We supply network gear to schools and small offices, where the rack often stands in the room where people work.
We need a 48-port gigabit managed switch that makes no noise.

1. 48 gigabit RJ45 ports (IEC 60603-7), four 10 Gbit/s SFP+ ports (SFF-8432), and a console reached by RJ45 or micro-USB, all at the front. No power over the data cables.
2. A light at the front for each of the 52 data ports, and two for the state of the unit.
3. One rack unit, so at most 44.45 mm high without feet, between rails 450 mm apart. At most 250 mm deep, since wall cabinets are shallow. It must also stand on a desk.
4. It takes our present rack brackets: three M3 screws a side, two 26 mm apart upright and the third midway, 15 mm behind them. The brackets alone carry it.
5. At most 3.5 kg. A hand pressing with 50 N on the middle of the top must not push it onto anything inside.
6. No fan. Rooms of 0 to 45 °C, all ports busy, with ordinary uplink modules of up to 1.5 W each.
7. 100 to 240 V, at most 40 W. Our standard cord (IEC 60320 C13) plugs straight into the case, pushed with up to 60 N.
8. Safe to IEC 62368-1, IP20, radio emissions to EN 55032 class A. Earth path at most 0.1 ohm, an M4 earth screw outside, and a 3 x 7 mm cable-lock slot.
9. Cables and modules are changed live, without tools.
10. 30,000 a year. Factory cost at most 120 US dollars, of which the case at most 12.
11. The maker is a sheet-metal and electronics shop. Its largest press is 400 tonnes. Final assembly is by hand with ordinary drivers, and nothing may wait for glue to cure.

# The design

**What the brief turns into**

- **Front width.** 48 jacks at 14 mm pitch need 672 mm in one row, so they go in two rows of 24.
- **Heat.** The chosen switch chip gives 5 W, six eight-port transceivers 2.3 W each and four modules 1.5 W each: 5 + 13.8 + 6 = 24.8 W. With memory and conversion losses I allow 32.7 W at the inlet.
- **Hanging in a rack.** 3.0 kg is about 15 N a side, 84 mm behind the middle of the three screws: 1,260 N mm. The worst screw takes 1,260 x 13.9 / 488 = 36 N, which is little for M3: even class 4.8 shears only above 1,000 N.
- **A hand on the top.** This settles the sheet, below.

**Fitting 54 sockets across 440 mm**

The body is 440 x 220 x 44 mm.

| Choice | Taken | Weighed against it | Why that loses |
|---|---|---|---|
| RJ45 jacks | three blocks of 2 x 8, 338.8 mm in all | four blocks of 2 x 6 | no narrower; a block of 12 does not divide among eight-port transceivers |
| Uplinks | two over two, 29.2 mm | four abreast, 58.4 mm | with jacks and consoles that is 420.7 mm of a 424 mm field, with no room for gaps and lights |
| Port lights | LEDs on the main board, with light pipes | a strip board above the jacks | a second board, a connector and a lead, against the cost aim |
| Front wall | separate panel with four flanges | wall folded up from the floor | a free top edge, only 10.5 mm high over a 339.8 mm window |
| Chip cooling | finned sinks | metal blocks up to the cover | seven tolerance stacks push on a cover that has to slide |
| Supply | bought 60 W open frame | own circuit on the main board | mains safety work on a new circuit, against the cost aim |

**Getting rid of 32.7 W in silence**

A natural draught from side vent to side vent takes only 5 to 6 W by estimate. The case must shed the other 27 W or so. Its skin is 0.25 m²; at 8 W/m²K that is 27 / (0.25 x 8) = 13.5 K over the room.

Heat therefore needs paths to the skin. Eight soft pads, 22 mm square, fill the 5 mm between board and floor: 0.005 / (3 x 0.000484) = 3.4 K/W each. Another, 28 x 36 mm, fills the 10 mm between uplink cages and cover: 0.010 / (3 x 0.001008) = 3.3 K/W.

The seven sinks share one extruded section, cut to 40 and 96 mm, with fins along the draught. Sprung push pins give 8.9 N each, so 18 N on a small sink and 36 N on the large one. They need no glue.

**A case that opens without front screws**

Tray, panel and a ledge under the panel's top flange are welded into one base. The cover slides forward until its tongue lies between flange and ledge. Two rear and four side screws hold it.

Sheet thickness follows from the 50 N. Taken as a plate on four edges, a 1.0 mm top sinks 0.0165 x 50 x 220² / 19,200 = 2.1 mm. The highest leads are 5 mm below it, about 85 mm from the middle. At 0.8 mm the same sum is 4.1 mm, which leaves little if the edges give too or the hand lands nearer the leads. At 1.2 mm the 2 kg of steel grows by 0.4 kg and leaves 0.1 kg of the limit.

Aluminium as stiff would be 1.44 mm thick and weigh half as much, but at roughly four times the price per kilogram the metal costs twice as much. Steel from one coil serves the case's cost limit.

**Keeping radio noise in and mains away**

The cover has 0.4 mm of play. Bare dimples of that height bridge it, and serrated screws bite into bare seats. Sprung fingers on the jacks, and on a collar round the cages, press on the window edges. The panel's field is sunk 0.5 mm, which puts the middle of the sheet under the finger crowns.

Mains has its own stud for the earth lead. A 0.5 mm polycarbonate sheet lies under the supply and stands up behind the rear vent, with 3 mm slots for air.

**Pushing plugs in**

Fourteen screws hold the board. The nearest row is 51 mm behind the edge under the jacks, so four soldered spacers, 12 mm behind that edge, are screwed from below. Corner tabs stand 0.4 mm inside the rear wall and stop it when the mains plug is pushed.

**How each piece is made**

| Piece | Material | Process | What it asks of the shape |
|---|---|---|---|
| Tray, cover | galvanised steel 1.0 | progressive die, long sides on the brake, powder coat | 1 mm radii, reliefs, 1.1 mm vent webs |
| Front panel | same | blank, press, pierce | shallow field, open corner seams |
| Cover ledge | same | progressive die | raised weld pads |
| Main board | FR4 1.6, six layers | laminate, reflow, selective solder | clear room round screws |
| Cage shell, divider | nickel silver 0.3 | progressive die, laser weld, nickel plate | slots at least one thickness wide |
| Cage collar | phosphor bronze 0.1 | progressive die, wrapped on a multi-slide | even comb of fingers |
| Heat sinks | aluminium 6063 | extrude, saw, drill, anodise | one section, round roots |
| Pin springs | stainless steel | coil | clear of solid when fitted |
| Light pipes | clear polycarbonate | injection mould | no undercuts |
| Pads; insulator | silicone; polycarbonate V0 | steel-rule die | simple outlines |

The vents set the press load, most of all the cover's two: 456 holes x 12.1 mm of edge x 1 mm x 300 N/mm² = 1.7 MN, or about 170 tonnes before the outline. The 400-tonne press has room for that.

**Bought parts**

Jacks, uplink connectors, chips, supply, inlet, leads, push pins, standoffs, clinch nuts, screws and feet are bought in standard sizes.

**Order of assembly**

1. Weld ledge to panel and panel to tray; clinch the hardware; coat.
2. Snap in the inlet.
3. Weld the cages; solder the board; add pads, sinks and light pipes.
4. Lower the board behind the panel, carry it forward over the standoffs, set it down, slide it the last 2 mm into the windows, and screw it from above and below.
5. Fit insulator, supply, leads and the pad on top of the cages.
6. Slide on the cover, drive its screws, add the earth screw and feet, then test.

**Check against the brief**

| Need | Verdict |
|---|---|
| 1 Ports | socket count and sizes met; data rates to be tested |
| 2 Lights | 54 light pipes drawn, each with its hole; their LEDs aren't in the model yet and must be added |
| 3 Size | met: 440 wide, 223 mm deep over the earth screw; 44 high, 44.2 with powder, so bends may add 0.25 mm up to 44.45; feet for a desk drawn, but they must be taller for cooling |
| 4 Brackets | pattern met; 36 N on the worst screw |
| 5 Mass, hand load | mass met at 3.0 kg; the top sinks 2.1 mm of 5 mm by the plate sum, to be tested |
| 6 Heat | chips about 33 K over the room by estimate, to be tested; supply's derating in the warm case to be worked out; **missed for ordinary modules** |
| 7 Power | voltage and cord met by the bought supply and C14 inlet; 32.7 W of 40 W by budget; 60 N push to be tested |
| 8 Safety, emissions, earth | screw and lock slot met; the rest to be tested |
| 9 Live changes | met for cables by the jacks' standard latch; module latch to be tested |
| 10 Cost | not costed; one steel coil, one sink section and a bought supply serve it, but all parts and labour must be priced against 120 dollars, and the case against 12, before release |
| 11 Shop | met for press and glue: under 400 tonnes by the sum above, no curing glue; light pipes, sink profile and springs must be ordered outside |

Weak spots that stay open:

- Close neighbours in a rack, or a desk 3 mm below, hinder the skin that sheds most of the heat. Without the underside it runs 27 / (0.155 x 8) = 22 K over the room, too much even for the upper modules. The desk needs taller feet; whether racks can leave free space above and below must be asked of the buyer.
- The cages' legs and the spacers have play in their board holes before soldering, so the uplink ports can sit over 0.3 mm off centre, while the collar's fingers are pressed only 0.2 mm. One upright edge can lose contact, so a jig must centre the cages during soldering.
- The large sink lifts off its chip at about 40 g; the packing, still to be designed, must keep drops below that.
- The large chips' pin-outs are still generic, so the routing must be redone once their makers release them.
- Nothing inside can be serviced in place.

**Lower uplink ports too hot for ordinary modules**

With four 1.5 W modules the lower ports run about 37 K over the room by estimate, so above 33 °C, or 40 °C with 1 W modules, ordinary 70 °C modules get too hot and only the 85 °C grade will do. Before release the lower modules need a metal heat path that touches them through the board and spreads their heat over the tray floor, one more part to pay for, which the model still lacks; a test with four 1.5 W modules must then show at most 70 - 45 = 25 K in all four ports, for in the upper ones skin and pad alone may take 13.5 + 3 x 3.3 = 23.4 K.

design.py (build123d, millimetres) builds the pieces and their assembly, and ends with product, the parts list, where each made piece names the folder of its shop programs. Its other words: bodies: what moves as one, the first standing still; joins: how the copies of a body hold; cables: drawn only; order: each copy with the way it comes from, and how far; show: about six seconds of the product at work; limbs: a latch, tab or flap that bends as part of its piece; yearly: how many are made in a year; spec: the ratings, loads, sizes and flows of such a product. Part 1 of 2:

FILE: design.py
"""Fanless 1U Ethernet switch: 48 gigabit ports, four SFP+ uplinks, mains supply inside. The ports face +y."""
from math import cos, radians, sin, tan

from build123d import *
from build123d.topology.shape_core import SkipClean


# Case
WIDTH, DEPTH, HEIGHT = 440, 220, 44
SHEET, BEND_R, FIT, RELIEF, SEAM = 1, 1, 0.1, 1.5, 0.2
LAP, DIMPLE_D = 0.4, 4  # play where sheets slide on each other; bare dimples as high bridge it and earth the cover
CORNER = SHEET + BEND_R
SIDE, FRONT, REAR, MID = WIDTH / 2, DEPTH / 2, -DEPTH / 2, HEIGHT / 2
WALL_X, WALL_Y, WALL_TOP = SIDE - SHEET - LAP, REAR + SHEET, HEIGHT - CORNER  # the tray, inside the cover
REAR_WALL_X, SIDE_WALL_Y = WALL_X - CORNER - RELIEF / 2, WALL_Y + SHEET + LAP + CORNER
PROP, EAR_Z = 8, CORNER + RELIEF  # tabs that back the rear wall against the mains plug; foot of tabs and ears
RETURN = 13  # depth of the panel's flanges
SEAM_Y = FRONT - RETURN
JOGGLE, JOGGLE_Y, TONGUE_X, TONGUE_END = 30, SEAM_Y - 2.4, 215, FRONT - 3  # stepped tongues inside the panel
LEDGE_L, LEDGE_Y, LEDGE_LIP = 420, (SEAM_Y + 0.5, FRONT - CORNER), 3  # it carries the cover's tongue
LEDGE_PITCH, WELD_PAD, NOTCH = 84, (12, 5, 2), (17, 8)  # its raised pads reach the panel through notches in the tongue
WELD_PADS = [(k * LEDGE_PITCH, TONGUE_END - WELD_PAD[1] / 2 - SHEET - LAP) for k in range(-2, 3)]
TONGUE_DIMPLES = [((k + 0.5) * LEDGE_PITCH, TONGUE_END - DIMPLE_D) for k in range(-3, 3)]
SIDE_DIMPLES = [(y, MID + s * 10) for y in (-98, 81, 102) for s in (-1, 1)]  # the front ones are welded to the panel
FOOT, FEET = (15, 3), [(i * 180, j * 70) for i in (-1, 1) for j in (-1, 1)]  # for a desk, left off in a rack
LIP, TAB_W, TAB_Z, TAB_R = 5.5, 9, 32.5, 1.5
LIP_X, LIP_Z, MITRE = SIDE - CORNER - SEAM, HEIGHT - CORNER - SEAM, LIP - CORNER
VENT_AF, VENT_PITCH, VENT_RISE, VENT_ROWS = 3.5, 4.6, 4, 7
REAR_VENT, SIDE_VENT = (-8, 17.5, 65), (-14, 21, 33)  # middle, height, holes in a long row
WINDOW, WINDOW_R = (154, 30), 2  # in the tray's sides, behind the vents
REAR_SCREWS = [(x, 36.6) for x in (-119.5, 119.5)]
SIDE_SCREWS = [(y, MID) for y in (-100, 89)]
RACK_HOLES = [(89, MID - 13), (89, MID + 13), (74, MID)]  # M3
M3, M4, CLEAR_M3, COLLAR, HEAD_D, CASE_SCREW = 3, 4, 3.6, 1.1, 5, 4
NUT_HOLE = {M3: 4.2, M4: 5.4}  # self-clinching nuts
EARTH_AT, LOCK_AT, LOCK = (-200, 22.7), (-180.5, 22.7), (3, 7)  # standard cable lock slot
INLET_AT, INLET_HOLE, INLET_R = (180.5, 25.3), (27.5, 20), 3
STUD_AT, STUD_L = (205, -80), 10  # protective earth
FIELD, FIELD_DEPTH, FIELD_R, WINDOW_PLAY, PORT_R = (424, 36.4), 0.5, 1, 0.5, 0.5
FACE_Y = FRONT - FIT  # mouths of the ports
FINGER_ROOT, FINGER_CROWN, FINGER_TIP, FINGER_PRESS = -5.5, -0.9, 0.3, 0.2  # springs that earth the ports to the windows' bare edges

# Main board, supply and their plugs
STANDOFF_D, BOARD_Z, BOARD_T, BOARD_HOLE = 5.4, 6, 1.6, 3.7
DECK = BOARD_Z + BOARD_T
BOARD_W, BOARD_REAR, BOARD_FRONT, BOARD_R = 426, -48, 108, 2
BAY_X, BAY_Y = (-203, 175), 101  # the front edge steps back for the fingers under the ports
BOARD_CORNERS = [(-BOARD_W / 2, BOARD_REAR), (BOARD_W / 2, BOARD_REAR), (BOARD_W / 2, BOARD_FRONT), (BAY_X[1], BOARD_FRONT),
                 (BAY_X[1], BAY_Y), (BAY_X[0], BAY_Y), (BAY_X[0], BOARD_FRONT), (-BOARD_W / 2, BOARD_FRONT)]
MOUNTS = [(200, 83), (-208, 58), *[(x, 50) for x in (174, 117, 60, 4, -53, -109, -166)], *[(x, -42) for x in (207, 120, 25, -80, -207)]]
SPACER_D, SPACER_PILOT, SPACER_HOLE, SPACER_Y = 6, (4.2, 1.4), 4.4, 89  # soldered under the ports, screwed from below
SUPPLY, SUPPLY_AT, SUPPLY_HOLES = (101.6, 50.8), (100, -78), (95.25, 44.45)  # 2 x 4 inch open frame
SUPPLY_MOUNTS = [(i * SUPPLY_HOLES[0] / 2, j * SUPPLY_HOLES[1] / 2) for i in (-1, 1) for j in (-1, 1)]
POSTS = MOUNTS + [(SUPPLY_AT[0] + x, SUPPLY_AT[1] + y) for x, y in SUPPLY_MOUNTS]
INSULATOR, INSULATOR_T, INSULATOR_HOLE = (112, 56, 34), 0.5, 6  # its wall stands between the rear vent and the live parts
AIR_SLOT, AIR_SLOTS = (3, 27), [(6 * k, 17.5) for k in range(-8, 9)]  # in that wall: they pass air, but no test pin
HEADER_AT, HEADER_HOLE, SUPPLY_HEADER_X = (70, -41), 1.7, 44
HEADER, PLUG, POLE, POLE_PITCH = (8.5, 3.2), (6.3, 10.5), 1.14, 3.96  # depth, height
POLES = [(k - 1.5) * POLE_PITCH for k in range(4)]  # 0, 0, +12, +12 V, on the supply and on the board alike
MAINS_POLES = [-POLE_PITCH, POLE_PITCH]  # neutral, live

# RJ45 jacks, IEC 60603-7
RJ45, RJ45_STOP, RJ45_NOSE, RJ45_CATCH = (11.9, 6.8), 8.7, 11.3, 2.4
RJ45_SHOULDER, RJ45_LATCH, CONTACT_W, CONTACT_PITCH = (6.3, 1.4), (4.06, 2.7), 0.46, 1.02  # slots: width, height over the opening
PORT_PITCH, COLUMNS, ROW_Z, SHIELD = 14, 8, 6.1, 0.25
BLOCK, BLOCK_GAP, CONSOLE = (112.6, 32, 25.4), 0.5, (16, 16, 13.6)  # depths
BLOCK_X = [3.7 + k * (BLOCK[0] + BLOCK_GAP) for k in (1, 0, -1)]
COLUMN_X = [(k - (COLUMNS - 1) / 2) * PORT_PITCH for k in range(COLUMNS)]
BLOCK_PORTS = [Location((x, 0, BLOCK[2] / 2 + s * ROW_Z), (0, 90 - 90 * s, 0)) for x in COLUMN_X for s in (1, -1)]
CONSOLE_X, CONSOLE_PORTS = 184.6, [Location((0, 0, 7.8), (0, 180, 0))]
TAB_X, SHIELD_TAB, TAB_NOTCH = [x + PORT_PITCH / 2 for x in COLUMN_X[:-1]], 2.5, (3.5, 1)  # fingers over and under each web
SHIELD_LIP, SHIELD_LIFT = 7, 0.5  # it is folded under the front, and stands clear of the tracks behind
PEG_D, PEG_L, PEG_IN, PEG_HOLE = 3.1, 3, 3, 3.2
USB_X, USB_Y, USB, USB_MOUTH = 199, FRONT - 0.7, (7.5, 5.6, 2.5), (6.9, 1.85)  # micro-USB B

# Stacked SFP+ cages, SFF-8432
CAGES_X, FOIL = -187.1, 0.3
SFP_W, SFP_H, SFP_L, CAGE_L, CAGE_H = 14, 8.95, 48.8, 58, 25.4
CAGES_W = 2 * (SFP_W + 2 * FOIL)
CAGE_X = [CAGES_X + s * CAGES_W / 4 for s in (1, -1)]
DIVIDER_H, DIVIDER_L = CAGE_H - 2 * (FOIL + SFP_H), 38.1  # the connector backs it
PLATE_Z, FLAP = (DIVIDER_H - FOIL) / 2, SFP_W / 2 - 2 * FOIL  # the divider's plates; half the rear flap
FLANGE, FLANGE_Y, FLANGE_RELIEF = 2.5, -1.5, (0.9, 0.6)  # the plates' flanges are welded to the shell
SOCKET_Y, SOCKET, CARD_SLOT, CARD_Z = -38.4, (11.2, 5.15), (9.4, 6, 1.3), 2.5
LEG, LEG_HOLE, LEG_Y, FLOORS = (1, 3.2), 1.3, {1: (-15, -23, -44), -1: (-19, -26, -40)}, [(0, -13), (-28, -DIVIDER_L)]
LANCE, LANCE_Y, LANCE_RISE, LANCE_X = (2.5, 11), -1, 3.6, 3.5  # springs that grip the module; two, not three, beside the floor's seam
LANCE_Z = [CAGE_H / 2 + s * (DIVIDER_H + SFP_H) / 2 + dz for s in (-1, 1) for dz in (-2, 2)]
LATCH_W, LATCH_ROOT, LATCH_SLOT, LATCH_NOTCH, LATCH_HOLE, LATCH_CATCH = 5, -19, 0.5, 1.2, 3, -2.4
LATCH_SET, LEAD_Y, LEAD_L, LEAD, LATCH_SWING = 0.7, -1.9, 1.2, 40, 5  # the tab stands into the port, and so lies on the module
COLLAR_T, COLLAR_R, COLLAR_L, COLLAR_BAND = 0.1, 2 * FOIL, 8.5, 2.5  # spring band round both mouths
COLLAR_FINGER, COLLAR_PITCH, COLLAR_FINGERS = 4, 4.6, (6, 5)  # fingers across, upright
SPACERS = [(x, SPACER_Y) for x in (*BLOCK_X, CAGE_X[0])]
CAGE_VENT_D, CAGE_VENTS = 1.5, range(-12, -37, -4)  # through both walls, between the ports

# Indicators
LED_Z, LED_HOLE, NOSE_D, NOSE_L, PIPE, PIPE_FOOT = 35.8, 2.5, (1.8, 1.2), 1.8, 2.4, DECK + 1.2
PIPE_Y = FRONT - FIELD_DEPTH - NOSE_L  # shoulder of the noses
LED_X = [x + s * PORT_PITCH / 4 for x in COLUMN_X for s in (-1, 1)]
COMB_REACH, COMB_TIES, TIE, DRAFT = 33, (-6, -24), (3, 1.6), 0.6
COMB_POST, COMB_POSTS = 3, [(x, -39.5) for x in (LED_X[0], LED_X[-1])]
LEVEL_Z, LEVEL_RISE, TREE_REACH, TREE_STEP = 10.3, 5.1, 8, 4.5
STATUS, UPLINK = (208, 2), (-206, 4)  # x, levels
PIPE_PEG, PIPE_PEG_L, PIPE_LEAD, PIPE_GRIP = 1.6, 2, 0.3, 0.1  # the pegs bite into the board

# Chips and their heat sinks
PHY_AT = [(x + s * COLUMNS * PORT_PITCH / 4, 42) for x in BLOCK_X for s in (1, -1)]
SWITCH_AT, PHY_TURN, PHY_WATTS, SWITCH_WATTS = (-53, -10), 45, 2.3, 5
PHY, SWITCH = (20, 1.6), (27, 2.6)  # side, height
SINK_Z, PAD_R = 3.1, 1  # underside of the sinks; all pads are ceramic-filled, 3 W/mK
PHY_PAD, SWITCH_PAD = (18, 18, SINK_Z - PHY[1]), (25, 25, SINK_Z - SWITCH[1])
FLOOR_PAD, FLOOR_PADS = (22, 22, 6), [*PHY_AT, SWITCH_AT, (CAGES_X, 73)]  # soft, squeezed between board and tray
CAGE_PAD, CAGE_PAD_Y = (28, 36, 11), 71  # soft, squeezed between cages and cover, which slides on its film
SMALL_SINK, LARGE_SINK = (40, [0]), (96, [-20, 20])  # one profile, its fins along the draught: length, pairs of pins
SINK_BASE, SINK_H, FIN, FIN_PITCH, FIN_ROOT, INNER_FINS, PIN_GAP = 2.5, 24, 1.3, 6, 0.8, 3, 8.4
PIN_D, PIN_HOLE, PIN_HEAD, PIN_BARB, PIN_FLATS, PIN_SLOT = 2.8, 3.1, (5.5, 1.5), (3.9, 2), 2, (1.4, 6)
SPRING_OD, SPRING_WIRE, SPRING_FREE, SPRING_FITTED = 5, 0.6, 10, 7  # 9 N each
SPRING_Z = DECK + SINK_Z + SINK_BASE

# C14 inlet, IEC 60320, and the earth lead
INLET_FACE, INLET_BODY, C14, C14_DEPTH, C14_KEY = (30, 22, 2.5), 17, (24.25, 16.3), 17.5, 4
INLET_GRIP = 1.25  # its barbs suit a wall of 1.2, which is the sheet with its powder
C14_PIN, BLADE, BLADE_GRIP, RECEPTACLE = (2, 4), (0.8, 4.8, 8), 0.05, (3.5, 7, 14)
LINE_PINS, EARTH_PIN, LINE_L, EARTH_L = [(-7, -2), (7, -2)], (0, 2), 12, 15  # live, neutral
WASHER, RING_T, RING_L = (9.5, 4.3, 0.8), 0.8, 16  # the ring terminal

BASE = (Align.CENTER, Align.CENTER, Align.MIN)
TOP = (Align.CENTER, Align.CENTER, Align.MAX)
BEHIND = (Align.CENTER, Align.MAX, Align.MIN)
BACKWARD = (Align.CENTER, Align.MAX, Align.CENTER)


def on_rear(x, z, y=REAR):
    return Location((x, y, z), (90, 0, 0))


def on_side(s, y, z, x=SIDE):
    return Location((s * x, y, z), (0, s * 90, 0))


def on_bottom(x, y, z=0):
    return Location((x, y, z), (180, 0, 0))


def across(y):
    """Sketch plane at y: x to the right, z up; it extrudes toward the rear."""
    return Plane.XZ.offset(-y)


def joggle(z, step):
    """Middle line of a stepped tongue, as (y, z) points."""
    y = JOGGLE_Y + (BEND_R + SHEET / 2) * tan(radians(JOGGLE / 2))
    return [(y, z), (y + abs(step) / tan(radians(JOGGLE)), z + step), (TONGUE_END, z + step)]


def ledge_path():
    """Middle line of the ledge, from its lead-in forward; z = 0 is its underside."""
    m = SHEET / 2
    return [(LEDGE_Y[0] - LEDGE_LIP * cos(radians(JOGGLE)), m - LEDGE_LIP * sin(radians(JOGGLE))), (LEDGE_Y[0], m), (LEDGE_Y[1], m)]


def finger_path(start, z, t):
    """Middle line of a free finger, toward the mouth; z = 0 is the outside of the port."""
    return [(start, z), (FINGER_ROOT, z), (FINGER_CROWN, WINDOW_PLAY + FINGER_PRESS - t / 2), (0, FINGER_TIP - t / 2)]


def latch_path():
    """Middle line of the upper latch tab, toward the mouth."""
    z = PLATE_Z + LATCH_SET
    return [(LATCH_ROOT - LATCH_SLOT, PLATE_Z), (LATCH_ROOT, PLATE_Z), (LEAD_Y, z), (LEAD_Y + LEAD_L * cos(radians(LEAD)), z - LEAD_L * sin(radians(LEAD)))]


def collar_path():
    """Middle line of the band, from its seam under the cages round to it again."""
    x, low, high = (CAGES_W + COLLAR_T) / 2, -COLLAR_T / 2, CAGE_H + COLLAR_T / 2
    return [(FIT, low), (x, low), (x, high), (-x, high), (-x, low), (-FIT, low)]


def vent_holes(middle, height, count):
    return [(middle + (k - (count - 1 - row % 2) / 2) * VENT_PITCH, height + (row - (VENT_ROWS - 1) / 2) * VENT_RISE)
            for row in range(VENT_ROWS) for k in range(count - row % 2)]


def tree_pegs(levels):
    return [-TIE[0], -TREE_REACH - levels * TREE_STEP]


def jack_pegs(size):
    return [(s * (size[0] / 2 - PEG_IN), -size[1] * 3 / 8) for s in (-1, 1)]


def sink_pins(sink):
    return [(x, s * ((INNER_FINS - 0.5) * FIN_PITCH + PIN_GAP / 2)) for x in sink[1] for s in (-1, 1)]


def sink_outline():
    """Corners of the extrusion, with their radii."""
    inner = [(k + 0.5) * FIN_PITCH for k in range(INNER_FINS)]
    fins = sorted(s * x for x in inner + [inner[-1] + PIN_GAP] for s in (-1, 1))
    comb = [p for x in fins for p in ((x - FIN / 2, SINK_BASE, FIN_ROOT), (x - FIN / 2, SINK_H, 0.5), (x + FIN / 2, SINK_H, 0.5), (x + FIN / 2, SINK_BASE, FIN_ROOT))]
    return [(comb[0][0], 0, 0.5), *comb[1:-1], (comb[-1][0], 0, 0.5)]


COVER_SCREWS = [on_rear(x, z) for x, z in REAR_SCREWS] + [on_side(s, y, z) for s in (-1, 1) for y, z in SIDE_SCREWS]
SPACER_SCREWS = [on_bottom(x, y) for x, y in SPACERS]
TAPPED = [on_rear(x, z, WALL_Y) for x, z in REAR_SCREWS] + [on_side(s, y, z, WALL_X) for s in (-1, 1) for y, z in SIDE_SCREWS]
AT_RACK_NUTS = [on_side(s, y, z, WALL_X - SHEET) * Rot(180, 0, 0) for s in (-1, 1) for y, z in RACK_HOLES]
AT_LUG_NUT = on_rear(*EARTH_AT, WALL_Y + SHEET) * Rot(180, 0, 0)
PORT_FACES = [(BLOCK_X[1], BLOCK_X[0] - BLOCK_X[2] + BLOCK[0], BLOCK[2]), (CONSOLE_X, CONSOLE[0], CONSOLE[2]), (USB_X, USB[0], USB[2]),
              (CAGES_X, CAGES_W, CAGE_H)]
WINDOWS = [(x, DECK + h / 2, w + 2 * WINDOW_PLAY, h + 2 * WINDOW_PLAY) for x, w, h in PORT_FACES]
LED_HOLES = [(x + dx, LED_Z) for x in BLOCK_X for dx in LED_X] + [(x, LEVEL_Z + k * LEVEL_RISE) for x, n in (STATUS, UPLINK) for k in range(n)]
CAGE_LEGS = [(s * (SFP_W + FOIL) / 2, y) for s in LEG_Y for y in LEG_Y[s]]
PUSH_PINS = [(x + dx, y + dy) for places, sink in ((PHY_AT, SMALL_SINK), ([SWITCH_AT], LARGE_SINK)) for x, y in places for dx, dy in sink_pins(sink)]
PLAIN_HOLES = ([(x, y, PIN_HOLE) for x, y in PUSH_PINS]
               + [(x + dx, FACE_Y + dy, PEG_HOLE) for x, size in [*[(x, BLOCK) for x in BLOCK_X], (CONSOLE_X, CONSOLE)] for dx, dy in jack_pegs(size)]
               + [(x + dx, PIPE_Y + dy, PIPE_PEG - PIPE_GRIP) for x in BLOCK_X for dx, dy in COMB_POSTS]
               + [(x, PIPE_Y + y, PIPE_PEG - PIPE_GRIP) for x, n in (STATUS, UPLINK) for y in tree_pegs(n)])


def folded(plane, path, length, t=SHEET, r=BEND_R):
    """Bent sheet whose middle follows path, extruded from the plane."""
    with BuildPart() as sheet:
        with BuildSketch(plane):
            with BuildLine():
                FilletPolyline(*path, radius=r + t / 2)
            trace(line_width=t)
        extrude(amount=length)
    return sheet.part


def countersink():
    """Seat of a case screw, below z = 0."""
    with BuildPart() as seat:
        Cone(CLEAR_M3 / 2, HEAD_D / 2, (HEAD_D - CLEAR_M3) / 2, align=TOP)
        Cylinder(CLEAR_M3 / 2, SHEET, align=TOP)
    return seat.part


def dimple():
    """It stands on z = 0; its hollow is the same shape, one thickness lower."""
    with BuildPart() as form:
        Cone(DIMPLE_D / 2 + LAP, DIMPLE_D / 2, LAP, align=BASE)
    return form.part


def honeycomb(vent):
    with BuildSketch() as holes:
        with Locations(*vent_holes(*vent)):
            RegularPolygon(VENT_AF / 2, 6, major_radius=False, rotation=30)
    return holes.faces()


def make_tray():
    m, end = SHEET / 2, JOGGLE_Y - RELIEF
    with BuildPart() as tray:
        add(folded(across(end), [(m - WALL_X, WALL_TOP), (m - WALL_X, m), (WALL_X - m, m), (WALL_X - m, WALL_TOP)], end - SIDE_WALL_Y))
        add(folded(Plane.YZ.offset(-REAR_WALL_X), [(WALL_Y + m, WALL_TOP), (WALL_Y + m, m), (0, m)], 2 * REAR_WALL_X))
        add(folded(Plane.YZ.offset(-TONGUE_X), [(0, m), *joggle(m, SHEET)], 2 * TONGUE_X))
        with BuildSketch(Plane.YZ.offset(m - WALL_X), Plane.YZ.offset(WALL_X - m)):  # ears behind the panel's returns
            with Locations((end, EAR_Z)):
                Rectangle(TONGUE_END - end, WALL_TOP - EAR_Z, align=Align.MIN)
        extrude(amount=m, both=True)
        for s in (-1, 1):
            x, y = s * (WALL_X - m), SIDE_WALL_Y - CORNER + m
            add(folded(Plane.XY.offset(EAR_Z), [(x, 0), (x, y), (s * (WALL_X - PROP), y)], WALL_TOP - EAR_Z))
        with BuildSketch(Plane.YZ):
            with Locations(SIDE_VENT[:2]):
                RectangleRounded(*WINDOW, WINDOW_R)
        extrude(amount=SIDE, both=True, mode=Mode.SUBTRACT)
        with Locations(*POSTS):
            Cylinder(STANDOFF_D / 2, SHEET, align=BASE, mode=Mode.SUBTRACT)
        with Locations(STUD_AT):
            Cylinder(M4 / 2, SHEET, align=BASE, mode=Mode.SUBTRACT)
        with Locations(*SPACER_SCREWS):
            add(countersink(), mode=Mode.SUBTRACT)
        for x, mode in ((WALL_X, Mode.ADD), (WALL_X - SHEET, Mode.SUBTRACT)):
            with Locations(*[on_side(s, y, z, x) for s in (-1, 1) for y, z in SIDE_DIMPLES]):
                add(dimple(), mode=mode)
        with Locations(*TAPPED):  # drawn and tapped collars
            Cylinder((M3 + SHEET) / 2, SHEET + COLLAR, align=TOP)
            Cylinder(M3 / 2, SHEET + COLLAR, align=TOP, mode=Mode.SUBTRACT)
        for thread, places in ((M3, AT_RACK_NUTS), (M4, [AT_LUG_NUT])):
            with Locations(*places):
                Cylinder(NUT_HOLE[thread] / 2, SHEET, align=TOP, mode=Mode.SUBTRACT)
        with BuildSketch(across(WALL_Y)):
            with Locations(LOCK_AT):
                SlotOverall(LOCK[1], LOCK[0], rotation=90)
            with Locations(INLET_AT):
                RectangleRounded(*INLET_HOLE, INLET_R)
        extrude(amount=-SHEET, mode=Mode.SUBTRACT)
        with BuildSketch(across(WALL_Y + CORNER)):
            add(honeycomb(REAR_VENT))
        with SkipClean():
            extrude(amount=2 * CORNER, mode=Mode.SUBTRACT, clean=False)
    return tray.part

def make_cover():
    m, end, tongue = SHEET / 2, SEAM_Y - LAP, HEIGHT - SHEET - LAP
    with BuildPart() as side_lip:
        add(folded(Plane.XY, [(SIDE - LIP, REAR + m), (SIDE - m, REAR + m), (SIDE - m, REAR + LIP)], LIP_Z))
        with BuildSketch(across(REAR)):
            Polygon((SIDE - CORNER, LIP_Z), (SIDE - LIP, LIP_Z), (SIDE - LIP, LIP_Z - MITRE), align=None)
        extrude(amount=-SHEET, mode=Mode.SUBTRACT)
    with BuildPart() as cover:
        add(folded(across(end), [(m - SIDE, 0), (m - SIDE, HEIGHT - m), (SIDE - m, HEIGHT - m), (SIDE - m, 0)], end - REAR - CORNER))
        with Locations((0, JOGGLE_Y - RELIEF, HEIGHT)):  # reliefs beside the tongue
            Box(2 * (TONGUE_X + RELIEF), RETURN, SHEET, align=(Align.CENTER, Align.MIN, Align.MAX), mode=Mode.SUBTRACT)
        add(folded(Plane.YZ.offset(-TONGUE_X), [(0, HEIGHT - m), *joggle(HEIGHT - m, tongue - HEIGHT)], 2 * TONGUE_X))
        with Locations(*[(x, TONGUE_END) for x, _ in WELD_PADS]):
            Box(*NOTCH, HEIGHT, align=BEHIND, mode=Mode.SUBTRACT)
        for z, mode in ((tongue, Mode.ADD), (tongue - SHEET, Mode.SUBTRACT)):
            with Locations(*[(x, y, z) for x, y in TONGUE_DIMPLES]):
                add(dimple(), mode=mode)
        add(folded(Plane.YZ.offset(-LIP_X), [(REAR + m, HEIGHT - CORNER - m), (REAR + m, HEIGHT - m), (0, HEIGHT - m)], 2 * LIP_X))
        with Locations((0, REAR, HEIGHT - CORNER)):
            Box(WIDTH, SHEET, SHEET, align=(Align.CENTER, Align.MIN, Align.MAX), mode=Mode.SUBTRACT)
        with BuildSketch(across(REAR)):  # mitred top lip with two screw tabs
            with Locations((0, HEIGHT - CORNER)):
                Trapezoid(2 * LIP_X, MITRE, 45, rotation=180, align=(Align.CENTER, Align.MIN))
            with Locations(*[(x, TAB_Z) for x, _ in REAR_SCREWS]):
                RectangleRounded(TAB_W, HEIGHT - CORNER - TAB_Z, TAB_R, align=(Align.CENTER, Align.MIN))
        extrude(amount=-SHEET)
        add([side_lip.part, side_lip.part.mirror(Plane.YZ)])
        with Locations(*COVER_SCREWS):
            add(countersink(), mode=Mode.SUBTRACT)
        with BuildSketch(Plane.YZ.offset(-WIDTH)):
            add(honeycomb(SIDE_VENT))
            with Locations(*RACK_HOLES):
                Circle(CLEAR_M3 / 2)
        with SkipClean():
            extrude(amount=2 * WIDTH, mode=Mode.SUBTRACT, clean=False)
    return cover.part


def panel_skin(inset):
    """All that lies within a skin inset under the front panel's outer face."""
    with BuildPart() as pan:
        with Locations((0, FRONT - inset, inset)):
            Box(WIDTH - 2 * inset, 2 * RETURN, HEIGHT - 2 * inset, align=BEHIND)
        fillet(pan.edges().group_by(Axis.Y)[-1], CORNER - inset)
        with BuildSketch(across(FRONT - inset)):  # sunk field
            with Locations((0, MID)):
                RectangleRounded(FIELD[0] + 2 * FIELD_DEPTH, FIELD[1] + 2 * FIELD_DEPTH, FIELD_R + FIELD_DEPTH)
        extrude(amount=FIELD_DEPTH, taper=45, mode=Mode.SUBTRACT)
    return pan.part


def make_front_panel():
    with BuildPart() as panel:
        add(panel_skin(0))
        add(panel_skin(SHEET), mode=Mode.SUBTRACT)
        split(bisect_by=across(SEAM_Y), keep=Keep.BOTTOM)
        with Locations(*[(s * SIDE, FRONT, z) for s in (-1, 1) for z in (0, HEIGHT)]):  # seams between the flanges
            Box(2 * (SHEET + SEAM), 2 * RETURN, 2 * (SHEET + SEAM), mode=Mode.SUBTRACT)
        with BuildSketch(across(FRONT)):
            for x, z, w, h in WINDOWS:
                with Locations((x, z)):
                    RectangleRounded(w, h, PORT_R)
            with Locations(*LED_HOLES):
                Circle(LED_HOLE / 2)
        extrude(amount=CORNER, mode=Mode.SUBTRACT)
    return panel.part


def make_cover_ledge():
    (length, width, r), h = WELD_PAD, SHEET + LAP
    with BuildPart() as ledge:
        add(folded(Plane.YZ.offset(-LEDGE_L / 2), ledge_path(), LEDGE_L))
        for z, mode in ((SHEET, Mode.ADD), (0, Mode.SUBTRACT)):
            with BuildSketch(Plane.XY.offset(z)):
                with Locations(*WELD_PADS):
                    RectangleRounded(length + 2 * h, width + 2 * h, r + h)
            extrude(amount=h, taper=45, mode=mode)
    return ledge.part


def make_main_board():
    holes = PLAIN_HOLES + [(x, y, BOARD_HOLE) for x, y in MOUNTS] + [(x + dx, FACE_Y + dy, LEG_HOLE) for x in CAGE_X for dx, dy in CAGE_LEGS]
    holes += [(HEADER_AT[0] + x, HEADER_AT[1], HEADER_HOLE) for x in POLES] + [(x, y, SPACER_HOLE) for x, y in SPACERS]
    with BuildPart() as board:
        with BuildSketch():
            with BuildLine():
                FilletPolyline(*BOARD_CORNERS, radius=BOARD_R, close=True)
            make_face()
            for x, y, d in holes:
                with Locations((x, y)):
                    Circle(d / 2, mode=Mode.SUBTRACT)
        extrude(amount=BOARD_T)
    return board.part


def make_cage_shell():
    m, x, top, bend = FOIL / 2, (SFP_W + FOIL) / 2, CAGE_H - FOIL / 2, 2 * FOIL
    lance = [(FOIL, 0), (0, 0), (-LANCE[1] * cos(radians(LANCE_RISE)), LANCE[1] * sin(radians(LANCE_RISE)))]
    with BuildPart() as shell:
        add(folded(across(0), [(FIT / 2, m), (x, m), (x, top), (-x, top), (-x, m), (-FIT / 2, m)], CAGE_L - bend - FOIL, FOIL, FOIL))
        add(folded(Plane.YZ.offset(-FLAP), [(-SFP_L, top), (m - CAGE_L, top), (m - CAGE_L, bend)], 2 * FLAP, FOIL, FOIL))
        for start, end in ((FLOORS[0][1], FLOORS[1][0]), (FLOORS[1][1], -CAGE_L)):  # the floor is open at the legs and the connector
            with Locations((0, start)):
                Box(2 * SFP_W, start - end, bend, align=BEHIND, mode=Mode.SUBTRACT)
        with Locations(*[(x, y, bend) for x, y in CAGE_LEGS]):  # solder legs
            Box(FOIL, *LEG, align=TOP)
        with Locations(*[Location((s * LANCE_X, LANCE_Y, z), (0, turn, 0)) for s in (-1, 1) for z, turn in ((m, 0), (top, 180))],
                       *[Location((s * x, LANCE_Y, z), (0, -90 * s, 0)) for s in (-1, 1) for z in LANCE_Z]):
            with Locations((0, FOIL)):
                Box(LANCE[0] + 2 * FOIL, LANCE[1] + 2 * FOIL, FOIL, align=BACKWARD, mode=Mode.SUBTRACT)
            add(folded(Plane.YZ.offset(-LANCE[0] / 2), lance, LANCE[0], FOIL, FOIL))
        with Locations(*[(0, y, CAGE_H / 2) for y in CAGE_VENTS]):
            Cylinder(CAGE_VENT_D / 2, CAGES_W, rotation=(0, 90, 0), mode=Mode.SUBTRACT)
    return shell.part


def make_cage_divider():
    m, z, half = FOIL / 2, PLATE_Z, SFP_W / 2
    with BuildPart() as divider:
        add(folded(Plane.YZ.offset(-half), [(FLANGE_Y, z), (-m, z), (-m, -z), (FLANGE_Y, -z)], SFP_W, FOIL, FOIL))
        for s in (-1, 1):
            add(folded(across(FLANGE_Y), [(m - half, s * (z - FLANGE)), (m - half, s * z), (half - m, s * z), (half - m, s * (z - FLANGE))],
                       DIVIDER_L + FLANGE_Y, FOIL, FOIL))
            with Locations((0, 0, s * DIVIDER_H / 2)):
                Box(LATCH_W + 2 * LATCH_SLOT, LATCH_SLOT - LATCH_ROOT, 2 * LATCH_NOTCH, align=BACKWARD, mode=Mode.SUBTRACT)
            add(folded(Plane.YZ.offset(-LATCH_W / 2), [(y, s * h) for y, h in latch_path()], LATCH_W, FOIL, FOIL))  # latch tab
        with Locations((-half, FLANGE_Y), (half, FLANGE_Y)):
            Box(2 * FLANGE_RELIEF[0], FLANGE_RELIEF[1], DIVIDER_H, align=BACKWARD, mode=Mode.SUBTRACT)
        with Locations((0, LATCH_CATCH - LATCH_HOLE / 2)):  # window for the module's post
            Box(LATCH_HOLE, LATCH_HOLE, CAGE_H, mode=Mode.SUBTRACT)
    return divider.part


def make_cage_collar():
    t, r, root = COLLAR_T, COLLAR_R, COLLAR_BAND - COLLAR_L
    finger = folded(Plane.YZ.offset(-COLLAR_FINGER / 2), finger_path(root, t / 2, t), COLLAR_FINGER, t, r)
    sides = [((0, 0, CAGE_H), 0), ((CAGES_W / 2, 0, CAGE_H / 2), 90), ((0, 0, 0), 180), ((-CAGES_W / 2, 0, CAGE_H / 2), 270)]
    with BuildPart() as collar:
        add(folded(across(root), collar_path(), COLLAR_BAND, t, r))
        for (at, turn), count in zip(sides, 2 * COLLAR_FINGERS):
            with Locations(Location(at, (0, turn, 0))), GridLocations(COLLAR_PITCH, 0, count, 1):
                add(finger)
    return collar.part


def light_pipe(reach, drop, draft):
    """Up from an LED, round a 45 degree mirror and forward to a tapered nose; the nose's shoulder is the origin."""
    p = PIPE / 2
    with BuildPart() as pipe:
        with BuildSketch(Plane.YZ):
            Polygon((0, -p), (0, p), (p - reach, p), (-p - reach, -p), align=None)
        extrude(amount=p, both=True)
        with BuildSketch(Plane.XY.offset(-p).reverse()):
            with Locations((0, reach)):
                Rectangle(PIPE, PIPE)
        extrude(amount=drop - p, taper=draft)
        Cone(NOSE_D[0] / 2, NOSE_D[1] / 2, NOSE_L, rotation=(-90, 0, 0), align=BASE)
    return pipe.part


def pipe_peg():
    """Only its six corners meet the round hole."""
    with BuildPart() as peg:
        with BuildSketch():
            RegularPolygon(PIPE_PEG / 2, 6, rotation=30)
        extrude(amount=-PIPE_PEG_L)
        chamfer(peg.edges().group_by(Axis.Z)[0], PIPE_LEAD)
    return peg.part


def make_port_pipe():
    with BuildPart() as comb:
        with Locations(*[(x, 0) for x in LED_X]):
            add(light_pipe(COMB_REACH, LED_Z - PIPE_FOOT, DRAFT))
        with Locations(*[(0, y, -PIPE / 2) for y in COMB_TIES]):
            Box(2 * LED_X[-1] + COMB_POST, *TIE, align=TOP)
        with Locations(*[(x, -COMB_REACH, -PIPE / 2 - TIE[1]) for x, _ in COMB_POSTS]):  # from the outer pipes to two posts on the board
            Box(TIE[1], -COMB_POSTS[0][1] - COMB_REACH, TIE[1], align=BEHIND)
        with BuildSketch(Plane.XY.offset(-PIPE / 2).reverse()):
            with Locations(*[(x, -y) for x, y in COMB_POSTS]):
                Rectangle(COMB_POST, COMB_POST)
        extrude(amount=LED_Z - PIPE / 2 - DECK, taper=DRAFT)
        with Locations(*[(x, y, DECK - LED_Z) for x, y in COMB_POSTS]):
            add(pipe_peg())
    return comb.part


def pipe_tree(levels):
    """Pipes one over another between two posts; z = 0 is the board."""
    heights = [LEVEL_Z - DECK + k * LEVEL_RISE for k in range(levels)]
    front, rear = tree_pegs(levels)
    with BuildPart() as tree:
        for k, z in enumerate(heights):
            with Locations((0, 0, z)):
                add(light_pipe(TREE_REACH + k * TREE_STEP, z + DECK - PIPE_FOOT, 0))
        with Locations((0, front)):
            Box(TIE[1], TIE[1], heights[-1], align=BASE)
        with Locations((0, (rear - TREE_REACH - (levels - 1) * TREE_STEP) / 2, heights[0])):
            Box(TIE[1], TREE_STEP, TIE[1])
        with Locations((0, front), (0, rear)):
            Box(PIPE, PIPE, heights[0] + PIPE / 2, align=BASE)
            add(pipe_peg())
    return tree.part


def make_status_pipe():
    return pipe_tree(STATUS[1])


def make_uplink_pipe():
    return pipe_tree(UPLINK[1])


def sink_section():
    corners = sink_outline()
    with BuildSketch() as section:
        with BuildLine():
            FilletPolyline(*[c[:2] for c in corners], radius=[c[2] for c in corners], close=True)
        make_face()
    return section.face()


def heat_sink(sink):
    with BuildPart() as body:
        with BuildSketch(Plane.YZ):
            add(sink_section())
        extrude(amount=sink[0] / 2, both=True)
        with Locations(*sink_pins(sink)):
            Cylinder(PIN_HOLE / 2, SINK_BASE, align=BASE, mode=Mode.SUBTRACT)
    return body.part


def make_small_sink():
    return heat_sink(SMALL_SINK)


def make_large_sink():
    return heat_sink(LARGE_SINK)


def soft_pad(size):
    with BuildPart() as pad:
        with BuildSketch():
            RectangleRounded(*size[:2], PAD_R)
        extrude(amount=size[2])
    return pad.part


def make_thermal_pad():
    return soft_pad(PHY_PAD)


def make_large_thermal_pad():
    return soft_pad(SWITCH_PAD)


def make_floor_thermal_pad():
    return soft_pad(FLOOR_PAD)


def make_cage_thermal_pad():
    return soft_pad(CAGE_PAD)


def make_pin_spring():
    """The room that the fitted coils take."""
    with BuildPart() as spring:
        Cylinder(SPRING_OD / 2, SPRING_FITTED, align=BASE)
        Cylinder(SPRING_OD / 2 - SPRING_WIRE, SPRING_FITTED, align=BASE, mode=Mode.SUBTRACT)
    return spring.part


def make_insulator():
    (length, depth, wall), m = INSULATOR, INSULATOR_T / 2
    with BuildPart() as sheet:
        add(folded(Plane.YZ.offset(-length / 2), [(depth / 2, m), (-depth / 2 - m, m), (-depth / 2 - m, wall)], length, INSULATOR_T, INSULATOR_T))
        with Locations(*SUPPLY_MOUNTS):
            Cylinder(INSULATOR_HOLE / 2, INSULATOR_T, align=BASE, mode=Mode.SUBTRACT)
        with BuildSketch(across(-depth / 2)):
            with Locations(*AIR_SLOTS):
                SlotOverall(AIR_SLOT[1], AIR_SLOT[0], rotation=90)
        extrude(amount=INSULATOR_T, mode=Mode.SUBTRACT)
    return sheet.part


# Bought parts

def rj45_socket():
    """The room for an RJ45 plug, latch up, about the middle of its mouth."""
    w, h = RJ45
    with BuildPart() as room:
        with Locations((0, 0, -h / 2)):
            Box(w, RJ45_STOP, h, align=BEHIND)
            Box(RJ45_SHOULDER[0], RJ45_NOSE, h + RJ45_SHOULDER[1], align=BEHIND)
            Box(RJ45_LATCH[0], RJ45_NOSE, h + RJ45_LATCH[1], align=BEHIND)
        with Locations((0, -RJ45_CATCH, -h / 2)):
            Box(RJ45_SHOULDER[0], RJ45_NOSE - RJ45_CATCH, h + RJ45_LATCH[1], align=BEHIND)
    return room.part


def jack_contacts(size, ports):
    floor, root, tip = -RJ45[1] / 2, -1.5, 0.5 - RJ45_STOP
    with BuildPart() as springs:
        with BuildSketch(*[Plane.YZ.offset((k - 3.5) * CONTACT_PITCH) for k in range(8)]):
            Polygon((root, floor - 1), (root, floor + 0.3), (tip, floor + 2.3), (tip, floor + 2), (root - 0.4, floor + 0.1), (root - 0.4, floor - 1), align=None)
        extrude(amount=CONTACT_W / 2, both=True)
        with Locations((0, root, floor - 0.6)):
            Box(min(PORT_PITCH, size[0] - 4), 1, ROW_Z + floor - 0.6 if len(ports) > 1 else 1, align=(Align.CENTER, Align.MAX, Align.MAX))
    with BuildPart() as contacts:
        with Locations(*ports):
            add(springs.part)
    return contacts.part


def jack_housing(size, ports):
    with BuildPart() as housing:
        with Locations((0, -SHIELD)):
            Box(size[0] - 2 * SHIELD, size[1] - 2 * SHIELD, size[2] - SHIELD, align=BEHIND)
        with Locations(*jack_pegs(size)):
            Cylinder(PEG_D / 2, PEG_L, align=TOP)
        with Locations(*ports):
            add(rj45_socket(), mode=Mode.SUBTRACT)
        if size == BLOCK:
            Box(size[0], SHIELD_LIP, SHIELD, align=BEHIND, mode=Mode.SUBTRACT)
        add(jack_contacts(size, ports), mode=Mode.SUBTRACT)
    return housing.part


def jack_shield(size, ports, tabs):
    finger = folded(Plane.YZ.offset(-SHIELD_TAB / 2), finger_path(-SHIELD_LIP, -SHIELD / 2, SHIELD), SHIELD_TAB, SHIELD, SHIELD)
    with BuildPart() as shield:
        Box(*size, align=BEHIND)
        offset(amount=-SHIELD, openings=shield.faces().sort_by(Axis.Z)[0])
        with Locations((0, -0.6 * size[1])):
            Box(*size[:2], SHIELD_LIFT, align=BEHIND, mode=Mode.SUBTRACT)
        if size == BLOCK:
            Box(size[0], SHIELD_LIP, SHIELD, align=BEHIND)
            with Locations(*[(s * size[0] / 2, 0, size[2] / 2 + z) for s in (-1, 1) for z in (-ROW_Z, ROW_Z)]):
                Box(1.6, 6, 3, mode=Mode.SUBTRACT)  # cut-outs of the side tabs
        with Locations(*ports):
            add(rj45_socket(), mode=Mode.SUBTRACT)
            Box(RJ45_LATCH[0], RJ45_CATCH, size[2], align=BEHIND, mode=Mode.SUBTRACT)  # the latch slot runs out at the edge
        with Locations(*tabs):
            Box(TAB_NOTCH[0], -FINGER_ROOT, 2 * (TAB_NOTCH[1] if size == BLOCK else SHIELD), align=BACKWARD, mode=Mode.SUBTRACT)
            add(finger)
    return shield.part


def make_block_housing():
    return jack_housing(BLOCK, BLOCK_PORTS)


def make_block_shield():
    return jack_shield(BLOCK, BLOCK_PORTS, [Location((x, 0, z), (0, turn, 0)) for x in TAB_X for z, turn in ((BLOCK[2], 0), (0, 180))])


def make_block_contacts():
    return jack_contacts(BLOCK, BLOCK_PORTS)

def make_console_housing():
    return jack_housing(CONSOLE, CONSOLE_PORTS)


def make_console_shield():
    return jack_shield(CONSOLE, CONSOLE_PORTS, [(s * CONSOLE[0] / 4, 0, CONSOLE[2]) for s in (-1, 1)])


def make_console_contacts():
    return jack_contacts(CONSOLE, CONSOLE_PORTS)


def make_usb_socket():
    with BuildPart() as socket:
        Box(*USB, align=BEHIND)
        with BuildSketch(across(0)) as mouth:
            with Locations((0, USB[2] / 2)):
                Rectangle(*USB_MOUTH)
            chamfer(mouth.vertices().group_by(Axis.Y)[0], 0.75)
            with Locations((0, 0.62 * USB[2])):
                Rectangle(5, 0.6, mode=Mode.SUBTRACT)
        extrude(amount=3.5, mode=Mode.SUBTRACT)
    return socket.part


def make_sfp_connector():
    with BuildPart() as connector:
        with Locations((0, -SFP_L)):
            Box(SFP_W - 2 * FOIL, CAGE_L - SFP_L - 3 * FOIL, CAGE_H - 2 * FOIL, align=BEHIND)
        with Locations((0, SOCKET_Y, CAGE_H / 2)):
            Box(SOCKET[0], SFP_L + SOCKET_Y, DIVIDER_H + 2 * SOCKET[1], align=BACKWARD)
            with Locations(*[(0, 0, s * (DIVIDER_H / 2 + CARD_Z)) for s in (-1, 1)]):
                Box(*CARD_SLOT, align=BACKWARD, mode=Mode.SUBTRACT)
    return connector.part


def chip(size):
    with BuildPart() as package:
        Box(size[0], size[0], size[1], align=BASE)
        chamfer(package.edges().filter_by(Axis.Z), 0.5)
    return package.part


def make_transceiver():
    return chip(PHY)


def make_switch_chip():
    return chip(SWITCH)


def make_push_pin():
    """z = 0 is the board's underside, where the split barb catches."""
    top = SPRING_Z + SPRING_FITTED - BOARD_Z
    with BuildPart() as pin:
        Cone(PIN_D / 2 - 0.2, PIN_BARB[0] / 2, PIN_BARB[1], align=TOP)
        Box(PIN_BARB[0], PIN_FLATS, PIN_BARB[1], align=TOP, mode=Mode.INTERSECT)
        Cylinder(PIN_D / 2, top, align=BASE)
        Box(PIN_SLOT[0], PIN_D, 2 * PIN_SLOT[1], mode=Mode.SUBTRACT)
        with Locations((0, 0, top)):
            Cylinder(PIN_HEAD[0] / 2, PIN_HEAD[1], align=BASE)
    return pin.part


def locking_header(poles):
    with BuildPart() as header:
        Box(2 * poles[-1] + POLE_PITCH, *HEADER, align=BASE)
        with Locations(*[(x, 0, HEADER[1]) for x in poles]):
            Box(POLE, POLE, 7.5, align=BASE)
        y = HEADER[0] / 2
        with BuildSketch(Plane.YZ):  # wall with the latch ramp
            Polygon((y - 1, 0), (y, 0), (y, 8), (y + 0.5, 8), (y, 10), (y - 1, 10), align=None)
        extrude(amount=4, both=True)
    return header.part


def locking_plug(poles):
    """z = 0 is the foot of its header."""
    y, top = HEADER[0] / 2, HEADER[1] + PLUG[1]
    with BuildPart() as plug:
        with Locations((0, 0, HEADER[1])):
            Box(2 * poles[-1] + POLE_PITCH, *PLUG, align=BASE)
        with Locations(*[(x, 0, HEADER[1]) for x in poles]):
            Box(POLE, POLE, 8, align=BASE, mode=Mode.SUBTRACT)
        with BuildSketch(Plane.YZ):  # latch arm
            Polygon((2, top - 1), (y + 0.6, top - 1), (y + 0.6, 7.95), (y + 0.05, 7.95), (y + 0.6, 6), (y + 1.4, 6), (y + 1.4, top), (2, top), align=None)
        extrude(amount=3, both=True)
    return plug.part


def make_header():
    return locking_header(POLES)


def make_harness_plug():
    return locking_plug(POLES)


def make_mains_plug():
    return locking_plug(MAINS_POLES)


def make_supply():
    with BuildPart() as supply:
        Box(*SUPPLY, BOARD_T, align=BASE)
        with Locations(*SUPPLY_MOUNTS):
            Cylinder(BOARD_HOLE / 2, BOARD_T, align=BASE, mode=Mode.SUBTRACT)
        # transformer, its two heat sinks, filter choke, X capacitor, fuse
        for x, y, size in ((-10, 0, (26, 28, 23)), (-12, 21, (40, 3, 24)), (12, -21, (40, 3, 24)), (30, 3, (12, 18, 17)), (30, -12, (13, 6, 12)), (33, 19, (9, 4, 8))):
            with Locations((x, y, BOARD_T)):
                Box(*size, align=BASE)
        for x, y, d, h in ((13.5, 4, 18, 25), (-31, 7, 10, 16), (-31, -7, 10, 16)):  # bulk and output capacitors
            with Locations((x, y, BOARD_T)):
                Cylinder(d / 2, h, align=BASE)
        for place, poles in zip(SUPPLY_HEADERS, (MAINS_POLES, POLES)):
            add(place * locking_header(poles))
    return supply.part


def make_inlet():
    """z = 0 is the wall's outer face; the cord comes from +z."""
    w, h = INLET_HOLE[0] - SEAM, INLET_HOLE[1] - SEAM
    with BuildPart() as inlet:
        with BuildSketch():
            RectangleRounded(*INLET_FACE[:2], 5)
        extrude(amount=INLET_FACE[2])
        fillet(inlet.edges().group_by(Axis.Z)[-1], 0.8)
        with BuildSketch():
            RectangleRounded(w, h, INLET_R)
        extrude(amount=-INLET_BODY)
        with BuildSketch(Plane.XZ):  # snap barbs
            Polygon((-w / 2, -6), (w / 2, -6), (w / 2 + 0.6, -INLET_GRIP), (-w / 2 - 0.6, -INLET_GRIP), align=None)
        extrude(amount=3, both=True)
        with BuildSketch(Plane.XY.offset(INLET_FACE[2])) as recess:
            Rectangle(*C14)
            chamfer(recess.vertices().group_by(Axis.Y)[-1], C14_KEY)
            fillet(recess.vertices(), 1.5)
        extrude(amount=-C14_DEPTH, mode=Mode.SUBTRACT)
        with Locations(*LINE_PINS, EARTH_PIN):
            Box(*BLADE[:2], INLET_BODY, align=TOP, mode=Mode.SUBTRACT)
    return inlet.part


def inlet_pin(length):
    with BuildPart() as pin:
        with Locations((0, 0, INLET_FACE[2] - C14_DEPTH)):
            Box(*C14_PIN, length, align=BASE)
            chamfer(pin.edges().group_by(Axis.Z)[-1], 0.6)
            Box(*BLADE[:2], INLET_BODY + INLET_FACE[2] - C14_DEPTH + BLADE[2], align=TOP)
    return pin.part


def make_line_pin():
    return inlet_pin(LINE_L)


def make_earth_pin():
    return inlet_pin(EARTH_L)


def make_receptacle():
    with BuildPart() as sleeve:
        Box(*RECEPTACLE, align=TOP)
        fillet(sleeve.edges().filter_by(Axis.Z), 1)
        Box(BLADE[0] - BLADE_GRIP, *BLADE[1:], align=TOP, mode=Mode.SUBTRACT)
    return sleeve.part


def make_ring_terminal():
    with BuildPart() as ring:
        Cylinder(4, RING_T, align=BASE)
        Box(3, RING_L, RING_T, align=(Align.CENTER, Align.MIN, Align.MIN))
        with Locations((0, RING_L, 1.8)):
            Cylinder(1.8, 8, rotation=(90, 0, 0), align=BASE)
        Cylinder(WASHER[1] / 2, RING_T, align=BASE, mode=Mode.SUBTRACT)
    return ring.part


def make_toothed_washer():
    with BuildPart() as washer:
        with BuildSketch():
            Circle(WASHER[0] / 2)
            Circle(WASHER[1] / 2, mode=Mode.SUBTRACT)
            with PolarLocations(WASHER[1] / 2, 8):
                Rectangle(1.6, 0.6, mode=Mode.SUBTRACT)
        extrude(amount=WASHER[2])
    return washer.part


def cross_recess(d, depth):
    with BuildPart() as cross:
        with BuildSketch():
            Rectangle(d, d / 4)
            Rectangle(d / 4, d)
        extrude(amount=-depth)
        Cone(d / 6, d / 2, depth, align=TOP, mode=Mode.INTERSECT)
    return cross.part


def make_case_screw():
    with BuildPart() as screw:
        Cone(M3 / 2, HEAD_D / 2, (HEAD_D - M3) / 2, align=TOP)
        Cylinder(M3 / 2, CASE_SCREW, align=TOP)
        add(cross_recess(3, 1.5), mode=Mode.SUBTRACT)
    return screw.part


def pan_screw(d, length, head_d, head_h):
    with BuildPart() as screw:
        Cylinder(head_d / 2, head_h, align=BASE)
        fillet(screw.edges().sort_by(Axis.Z)[-1], head_h / 2)
        Cylinder(d / 2, length, align=TOP)
        with Locations((0, 0, head_h)):
            add(cross_recess(d, head_h * 0.7), mode=Mode.SUBTRACT)
    return screw.part


def make_board_screw():
    return pan_screw(M3, 6, 5.6, 2.4)


def make_earth_screw():
    return pan_screw(M4, 6, 8, 3.1)


def make_standoff():
    with BuildPart() as standoff:
        Cylinder(STANDOFF_D / 2, BOARD_Z, align=BASE)
        Cylinder(M3 / 2, BOARD_Z, align=BASE, mode=Mode.SUBTRACT)
    return standoff.part


def make_board_spacer():
    """z = 0 is the board's underside."""
    with BuildPart() as spacer:
        Cylinder(SPACER_D / 2, BOARD_Z - SHEET, align=TOP)
        Cylinder(SPACER_PILOT[0] / 2, SPACER_PILOT[1], align=BASE)
        Cylinder(M3 / 2, 2 * BOARD_Z, mode=Mode.SUBTRACT)
    return spacer.part


def make_foot():
    with BuildPart() as foot:
        Cone(0.42 * FOOT[0], FOOT[0] / 2, FOOT[1], align=TOP)
    return foot.part


def clinch_nut(thread, d, h):
    """z = 0 is the sheet's inner face."""
    with BuildPart() as nut:
        Cylinder(d / 2, h, align=BASE)
        Cylinder(NUT_HOLE[thread] / 2, SHEET - FIT, align=TOP)
        Cylinder(thread / 2, 2 * h, mode=Mode.SUBTRACT)
    return nut.part


def make_rack_nut():
    return clinch_nut(M3, 6.3, 1.5)


def make_lug_nut():
    return clinch_nut(M4, 7.9, 2)


def make_earth_stud():
    with BuildPart() as stud:
        Cylinder(M4 / 2, STUD_L, align=BASE)
    return stud.part


def make_earth_nut():
    with BuildPart() as nut:
        with BuildSketch():
            RegularPolygon(3.5, 6, major_radius=False)
            Circle(M4 / 2, mode=Mode.SUBTRACT)
        extrude(amount=3.2)
    return nut.part


SUPPLY_HEADERS = [Location((s * SUPPLY_HEADER_X, 0, BOARD_T), (0, 0, -90 * s)) for s in (1, -1)]  # mains, 12 V
AT_SUPPLY, AT_INLET = Pos(*SUPPLY_AT, BOARD_Z), on_rear(*INLET_AT, WALL_Y)
AT_PLUGS = [AT_SUPPLY * place for place in SUPPLY_HEADERS] + [Pos(*HEADER_AT, DECK)]
AT_RECEPTACLES = [AT_INLET * Pos(x, z, -INLET_BODY) for x, z in (*LINE_PINS, EARTH_PIN)]
AT_BLOCKS, AT_CAGES = [Pos(x, FACE_Y, DECK) for x in BLOCK_X], [Pos(x, FACE_Y, DECK) for x in CAGE_X]
AT_CONSOLE, AT_SWITCH = Pos(CONSOLE_X, FACE_Y, DECK), Pos(*SWITCH_AT, DECK)
AT_PHYS = [Pos(x, y, DECK) for x, y in PHY_AT]
ON_FEET = Pos(0, 0, FOOT[1])

if __name__ == "__main__":
    case_screw, standoff, board_screw, washer = make_case_screw(), make_standoff(), make_board_screw(), make_toothed_washer()
    housing, shield, contacts, comb = make_block_housing(), make_block_shield(), make_block_contacts(), make_port_pipe()
    shell, divider, connector = make_cage_shell(), make_cage_divider(), make_sfp_connector()
    phy, pad, sink, spring, push_pin = make_transceiver(), make_thermal_pad(), make_small_sink(), make_pin_spring(), make_push_pin()
    line_pin, receptacle, plug, rack_nut = make_line_pin(), make_receptacle(), make_harness_plug(), make_rack_nut()
    spacer, floor_pad, foot = make_board_spacer(), make_floor_thermal_pad(), make_foot()
    assembly = Compound(children=[
        ON_FEET * make_tray(),  # Tray-1
        ON_FEET * make_cover(),  # Cover-1
        ON_FEET * make_front_panel(),  # Front panel-1
        ON_FEET * Pos(0, 0, HEIGHT - 3 * SHEET - LAP) * make_cover_ledge(),  # Cover ledge-1
        *[ON_FEET * place * case_screw for place in SPACER_SCREWS + COVER_SCREWS],  # Case screw
        *[ON_FEET * Pos(x, y) * foot for x, y in FEET],  # Foot
        *[ON_FEET * Pos(x, y, BOARD_Z) * spacer for x, y in SPACERS],  # Board spacer
        *[ON_FEET * Pos(x, y) * standoff for x, y in POSTS],  # Standoff
        *[ON_FEET * place * rack_nut for place in AT_RACK_NUTS],  # Rack nut
        ON_FEET * AT_LUG_NUT * make_lug_nut(),  # Lug nut-1
        *[ON_FEET * Pos(x, y, DECK) * board_screw for x, y in POSTS],  # Board screw
        ON_FEET * Pos(0, 0, BOARD_Z) * make_main_board(),  # Main board-1
        *[ON_FEET * place * housing for place in AT_BLOCKS],  # Block housing
        *[ON_FEET * place * shield for place in AT_BLOCKS],  # Block shield
        *[ON_FEET * place * contacts for place in AT_BLOCKS],  # Block contacts
        ON_FEET * AT_CONSOLE * make_console_housing(),  # Console housing-1
        ON_FEET * AT_CONSOLE * make_console_shield(),  # Console shield-1
        ON_FEET * AT_CONSOLE * make_console_contacts(),  # Console contacts-1
        ON_FEET * Pos(USB_X, USB_Y, DECK) * make_usb_socket(),  # USB socket-1
        *[ON_FEET * place * connector for place in AT_CAGES],  # SFP connector
        *[ON_FEET * place * shell for place in AT_CAGES],  # Cage shell
        *[ON_FEET * place * Pos(0, 0, CAGE_H / 2) * divider for place in AT_CAGES],  # Cage divider
        ON_FEET * Pos(CAGES_X, FACE_Y, DECK) * make_cage_collar(),  # Cage collar-1
        ON_FEET * Pos(CAGES_X, CAGE_PAD_Y, DECK + CAGE_H - FOIL) * make_cage_thermal_pad(),  # Cage thermal pad-1
        *[ON_FEET * Pos(x, y, (SHEET + BOARD_Z - FLOOR_PAD[2]) / 2) * floor_pad for x, y in FLOOR_PADS],  # Floor thermal pad
        *[ON_FEET * place * Rot(0, 0, PHY_TURN) * phy for place in AT_PHYS],  # Transceiver
        *[ON_FEET * place * Pos(0, 0, PHY[1]) * Rot(0, 0, PHY_TURN) * pad for place in AT_PHYS],  # Thermal pad
        *[ON_FEET * place * Pos(0, 0, SINK_Z) * sink for place in AT_PHYS],  # Small sink
        ON_FEET * AT_SWITCH * make_switch_chip(),  # Switch chip-1
        ON_FEET * AT_SWITCH * Pos(0, 0, SWITCH[1]) * make_large_thermal_pad(),  # Large thermal pad-1
        ON_FEET * AT_SWITCH * Pos(0, 0, SINK_Z) * make_large_sink(),  # Large sink-1
        *[ON_FEET * Pos(x, y, SPRING_Z) * spring for x, y in PUSH_PINS],  # Pin spring
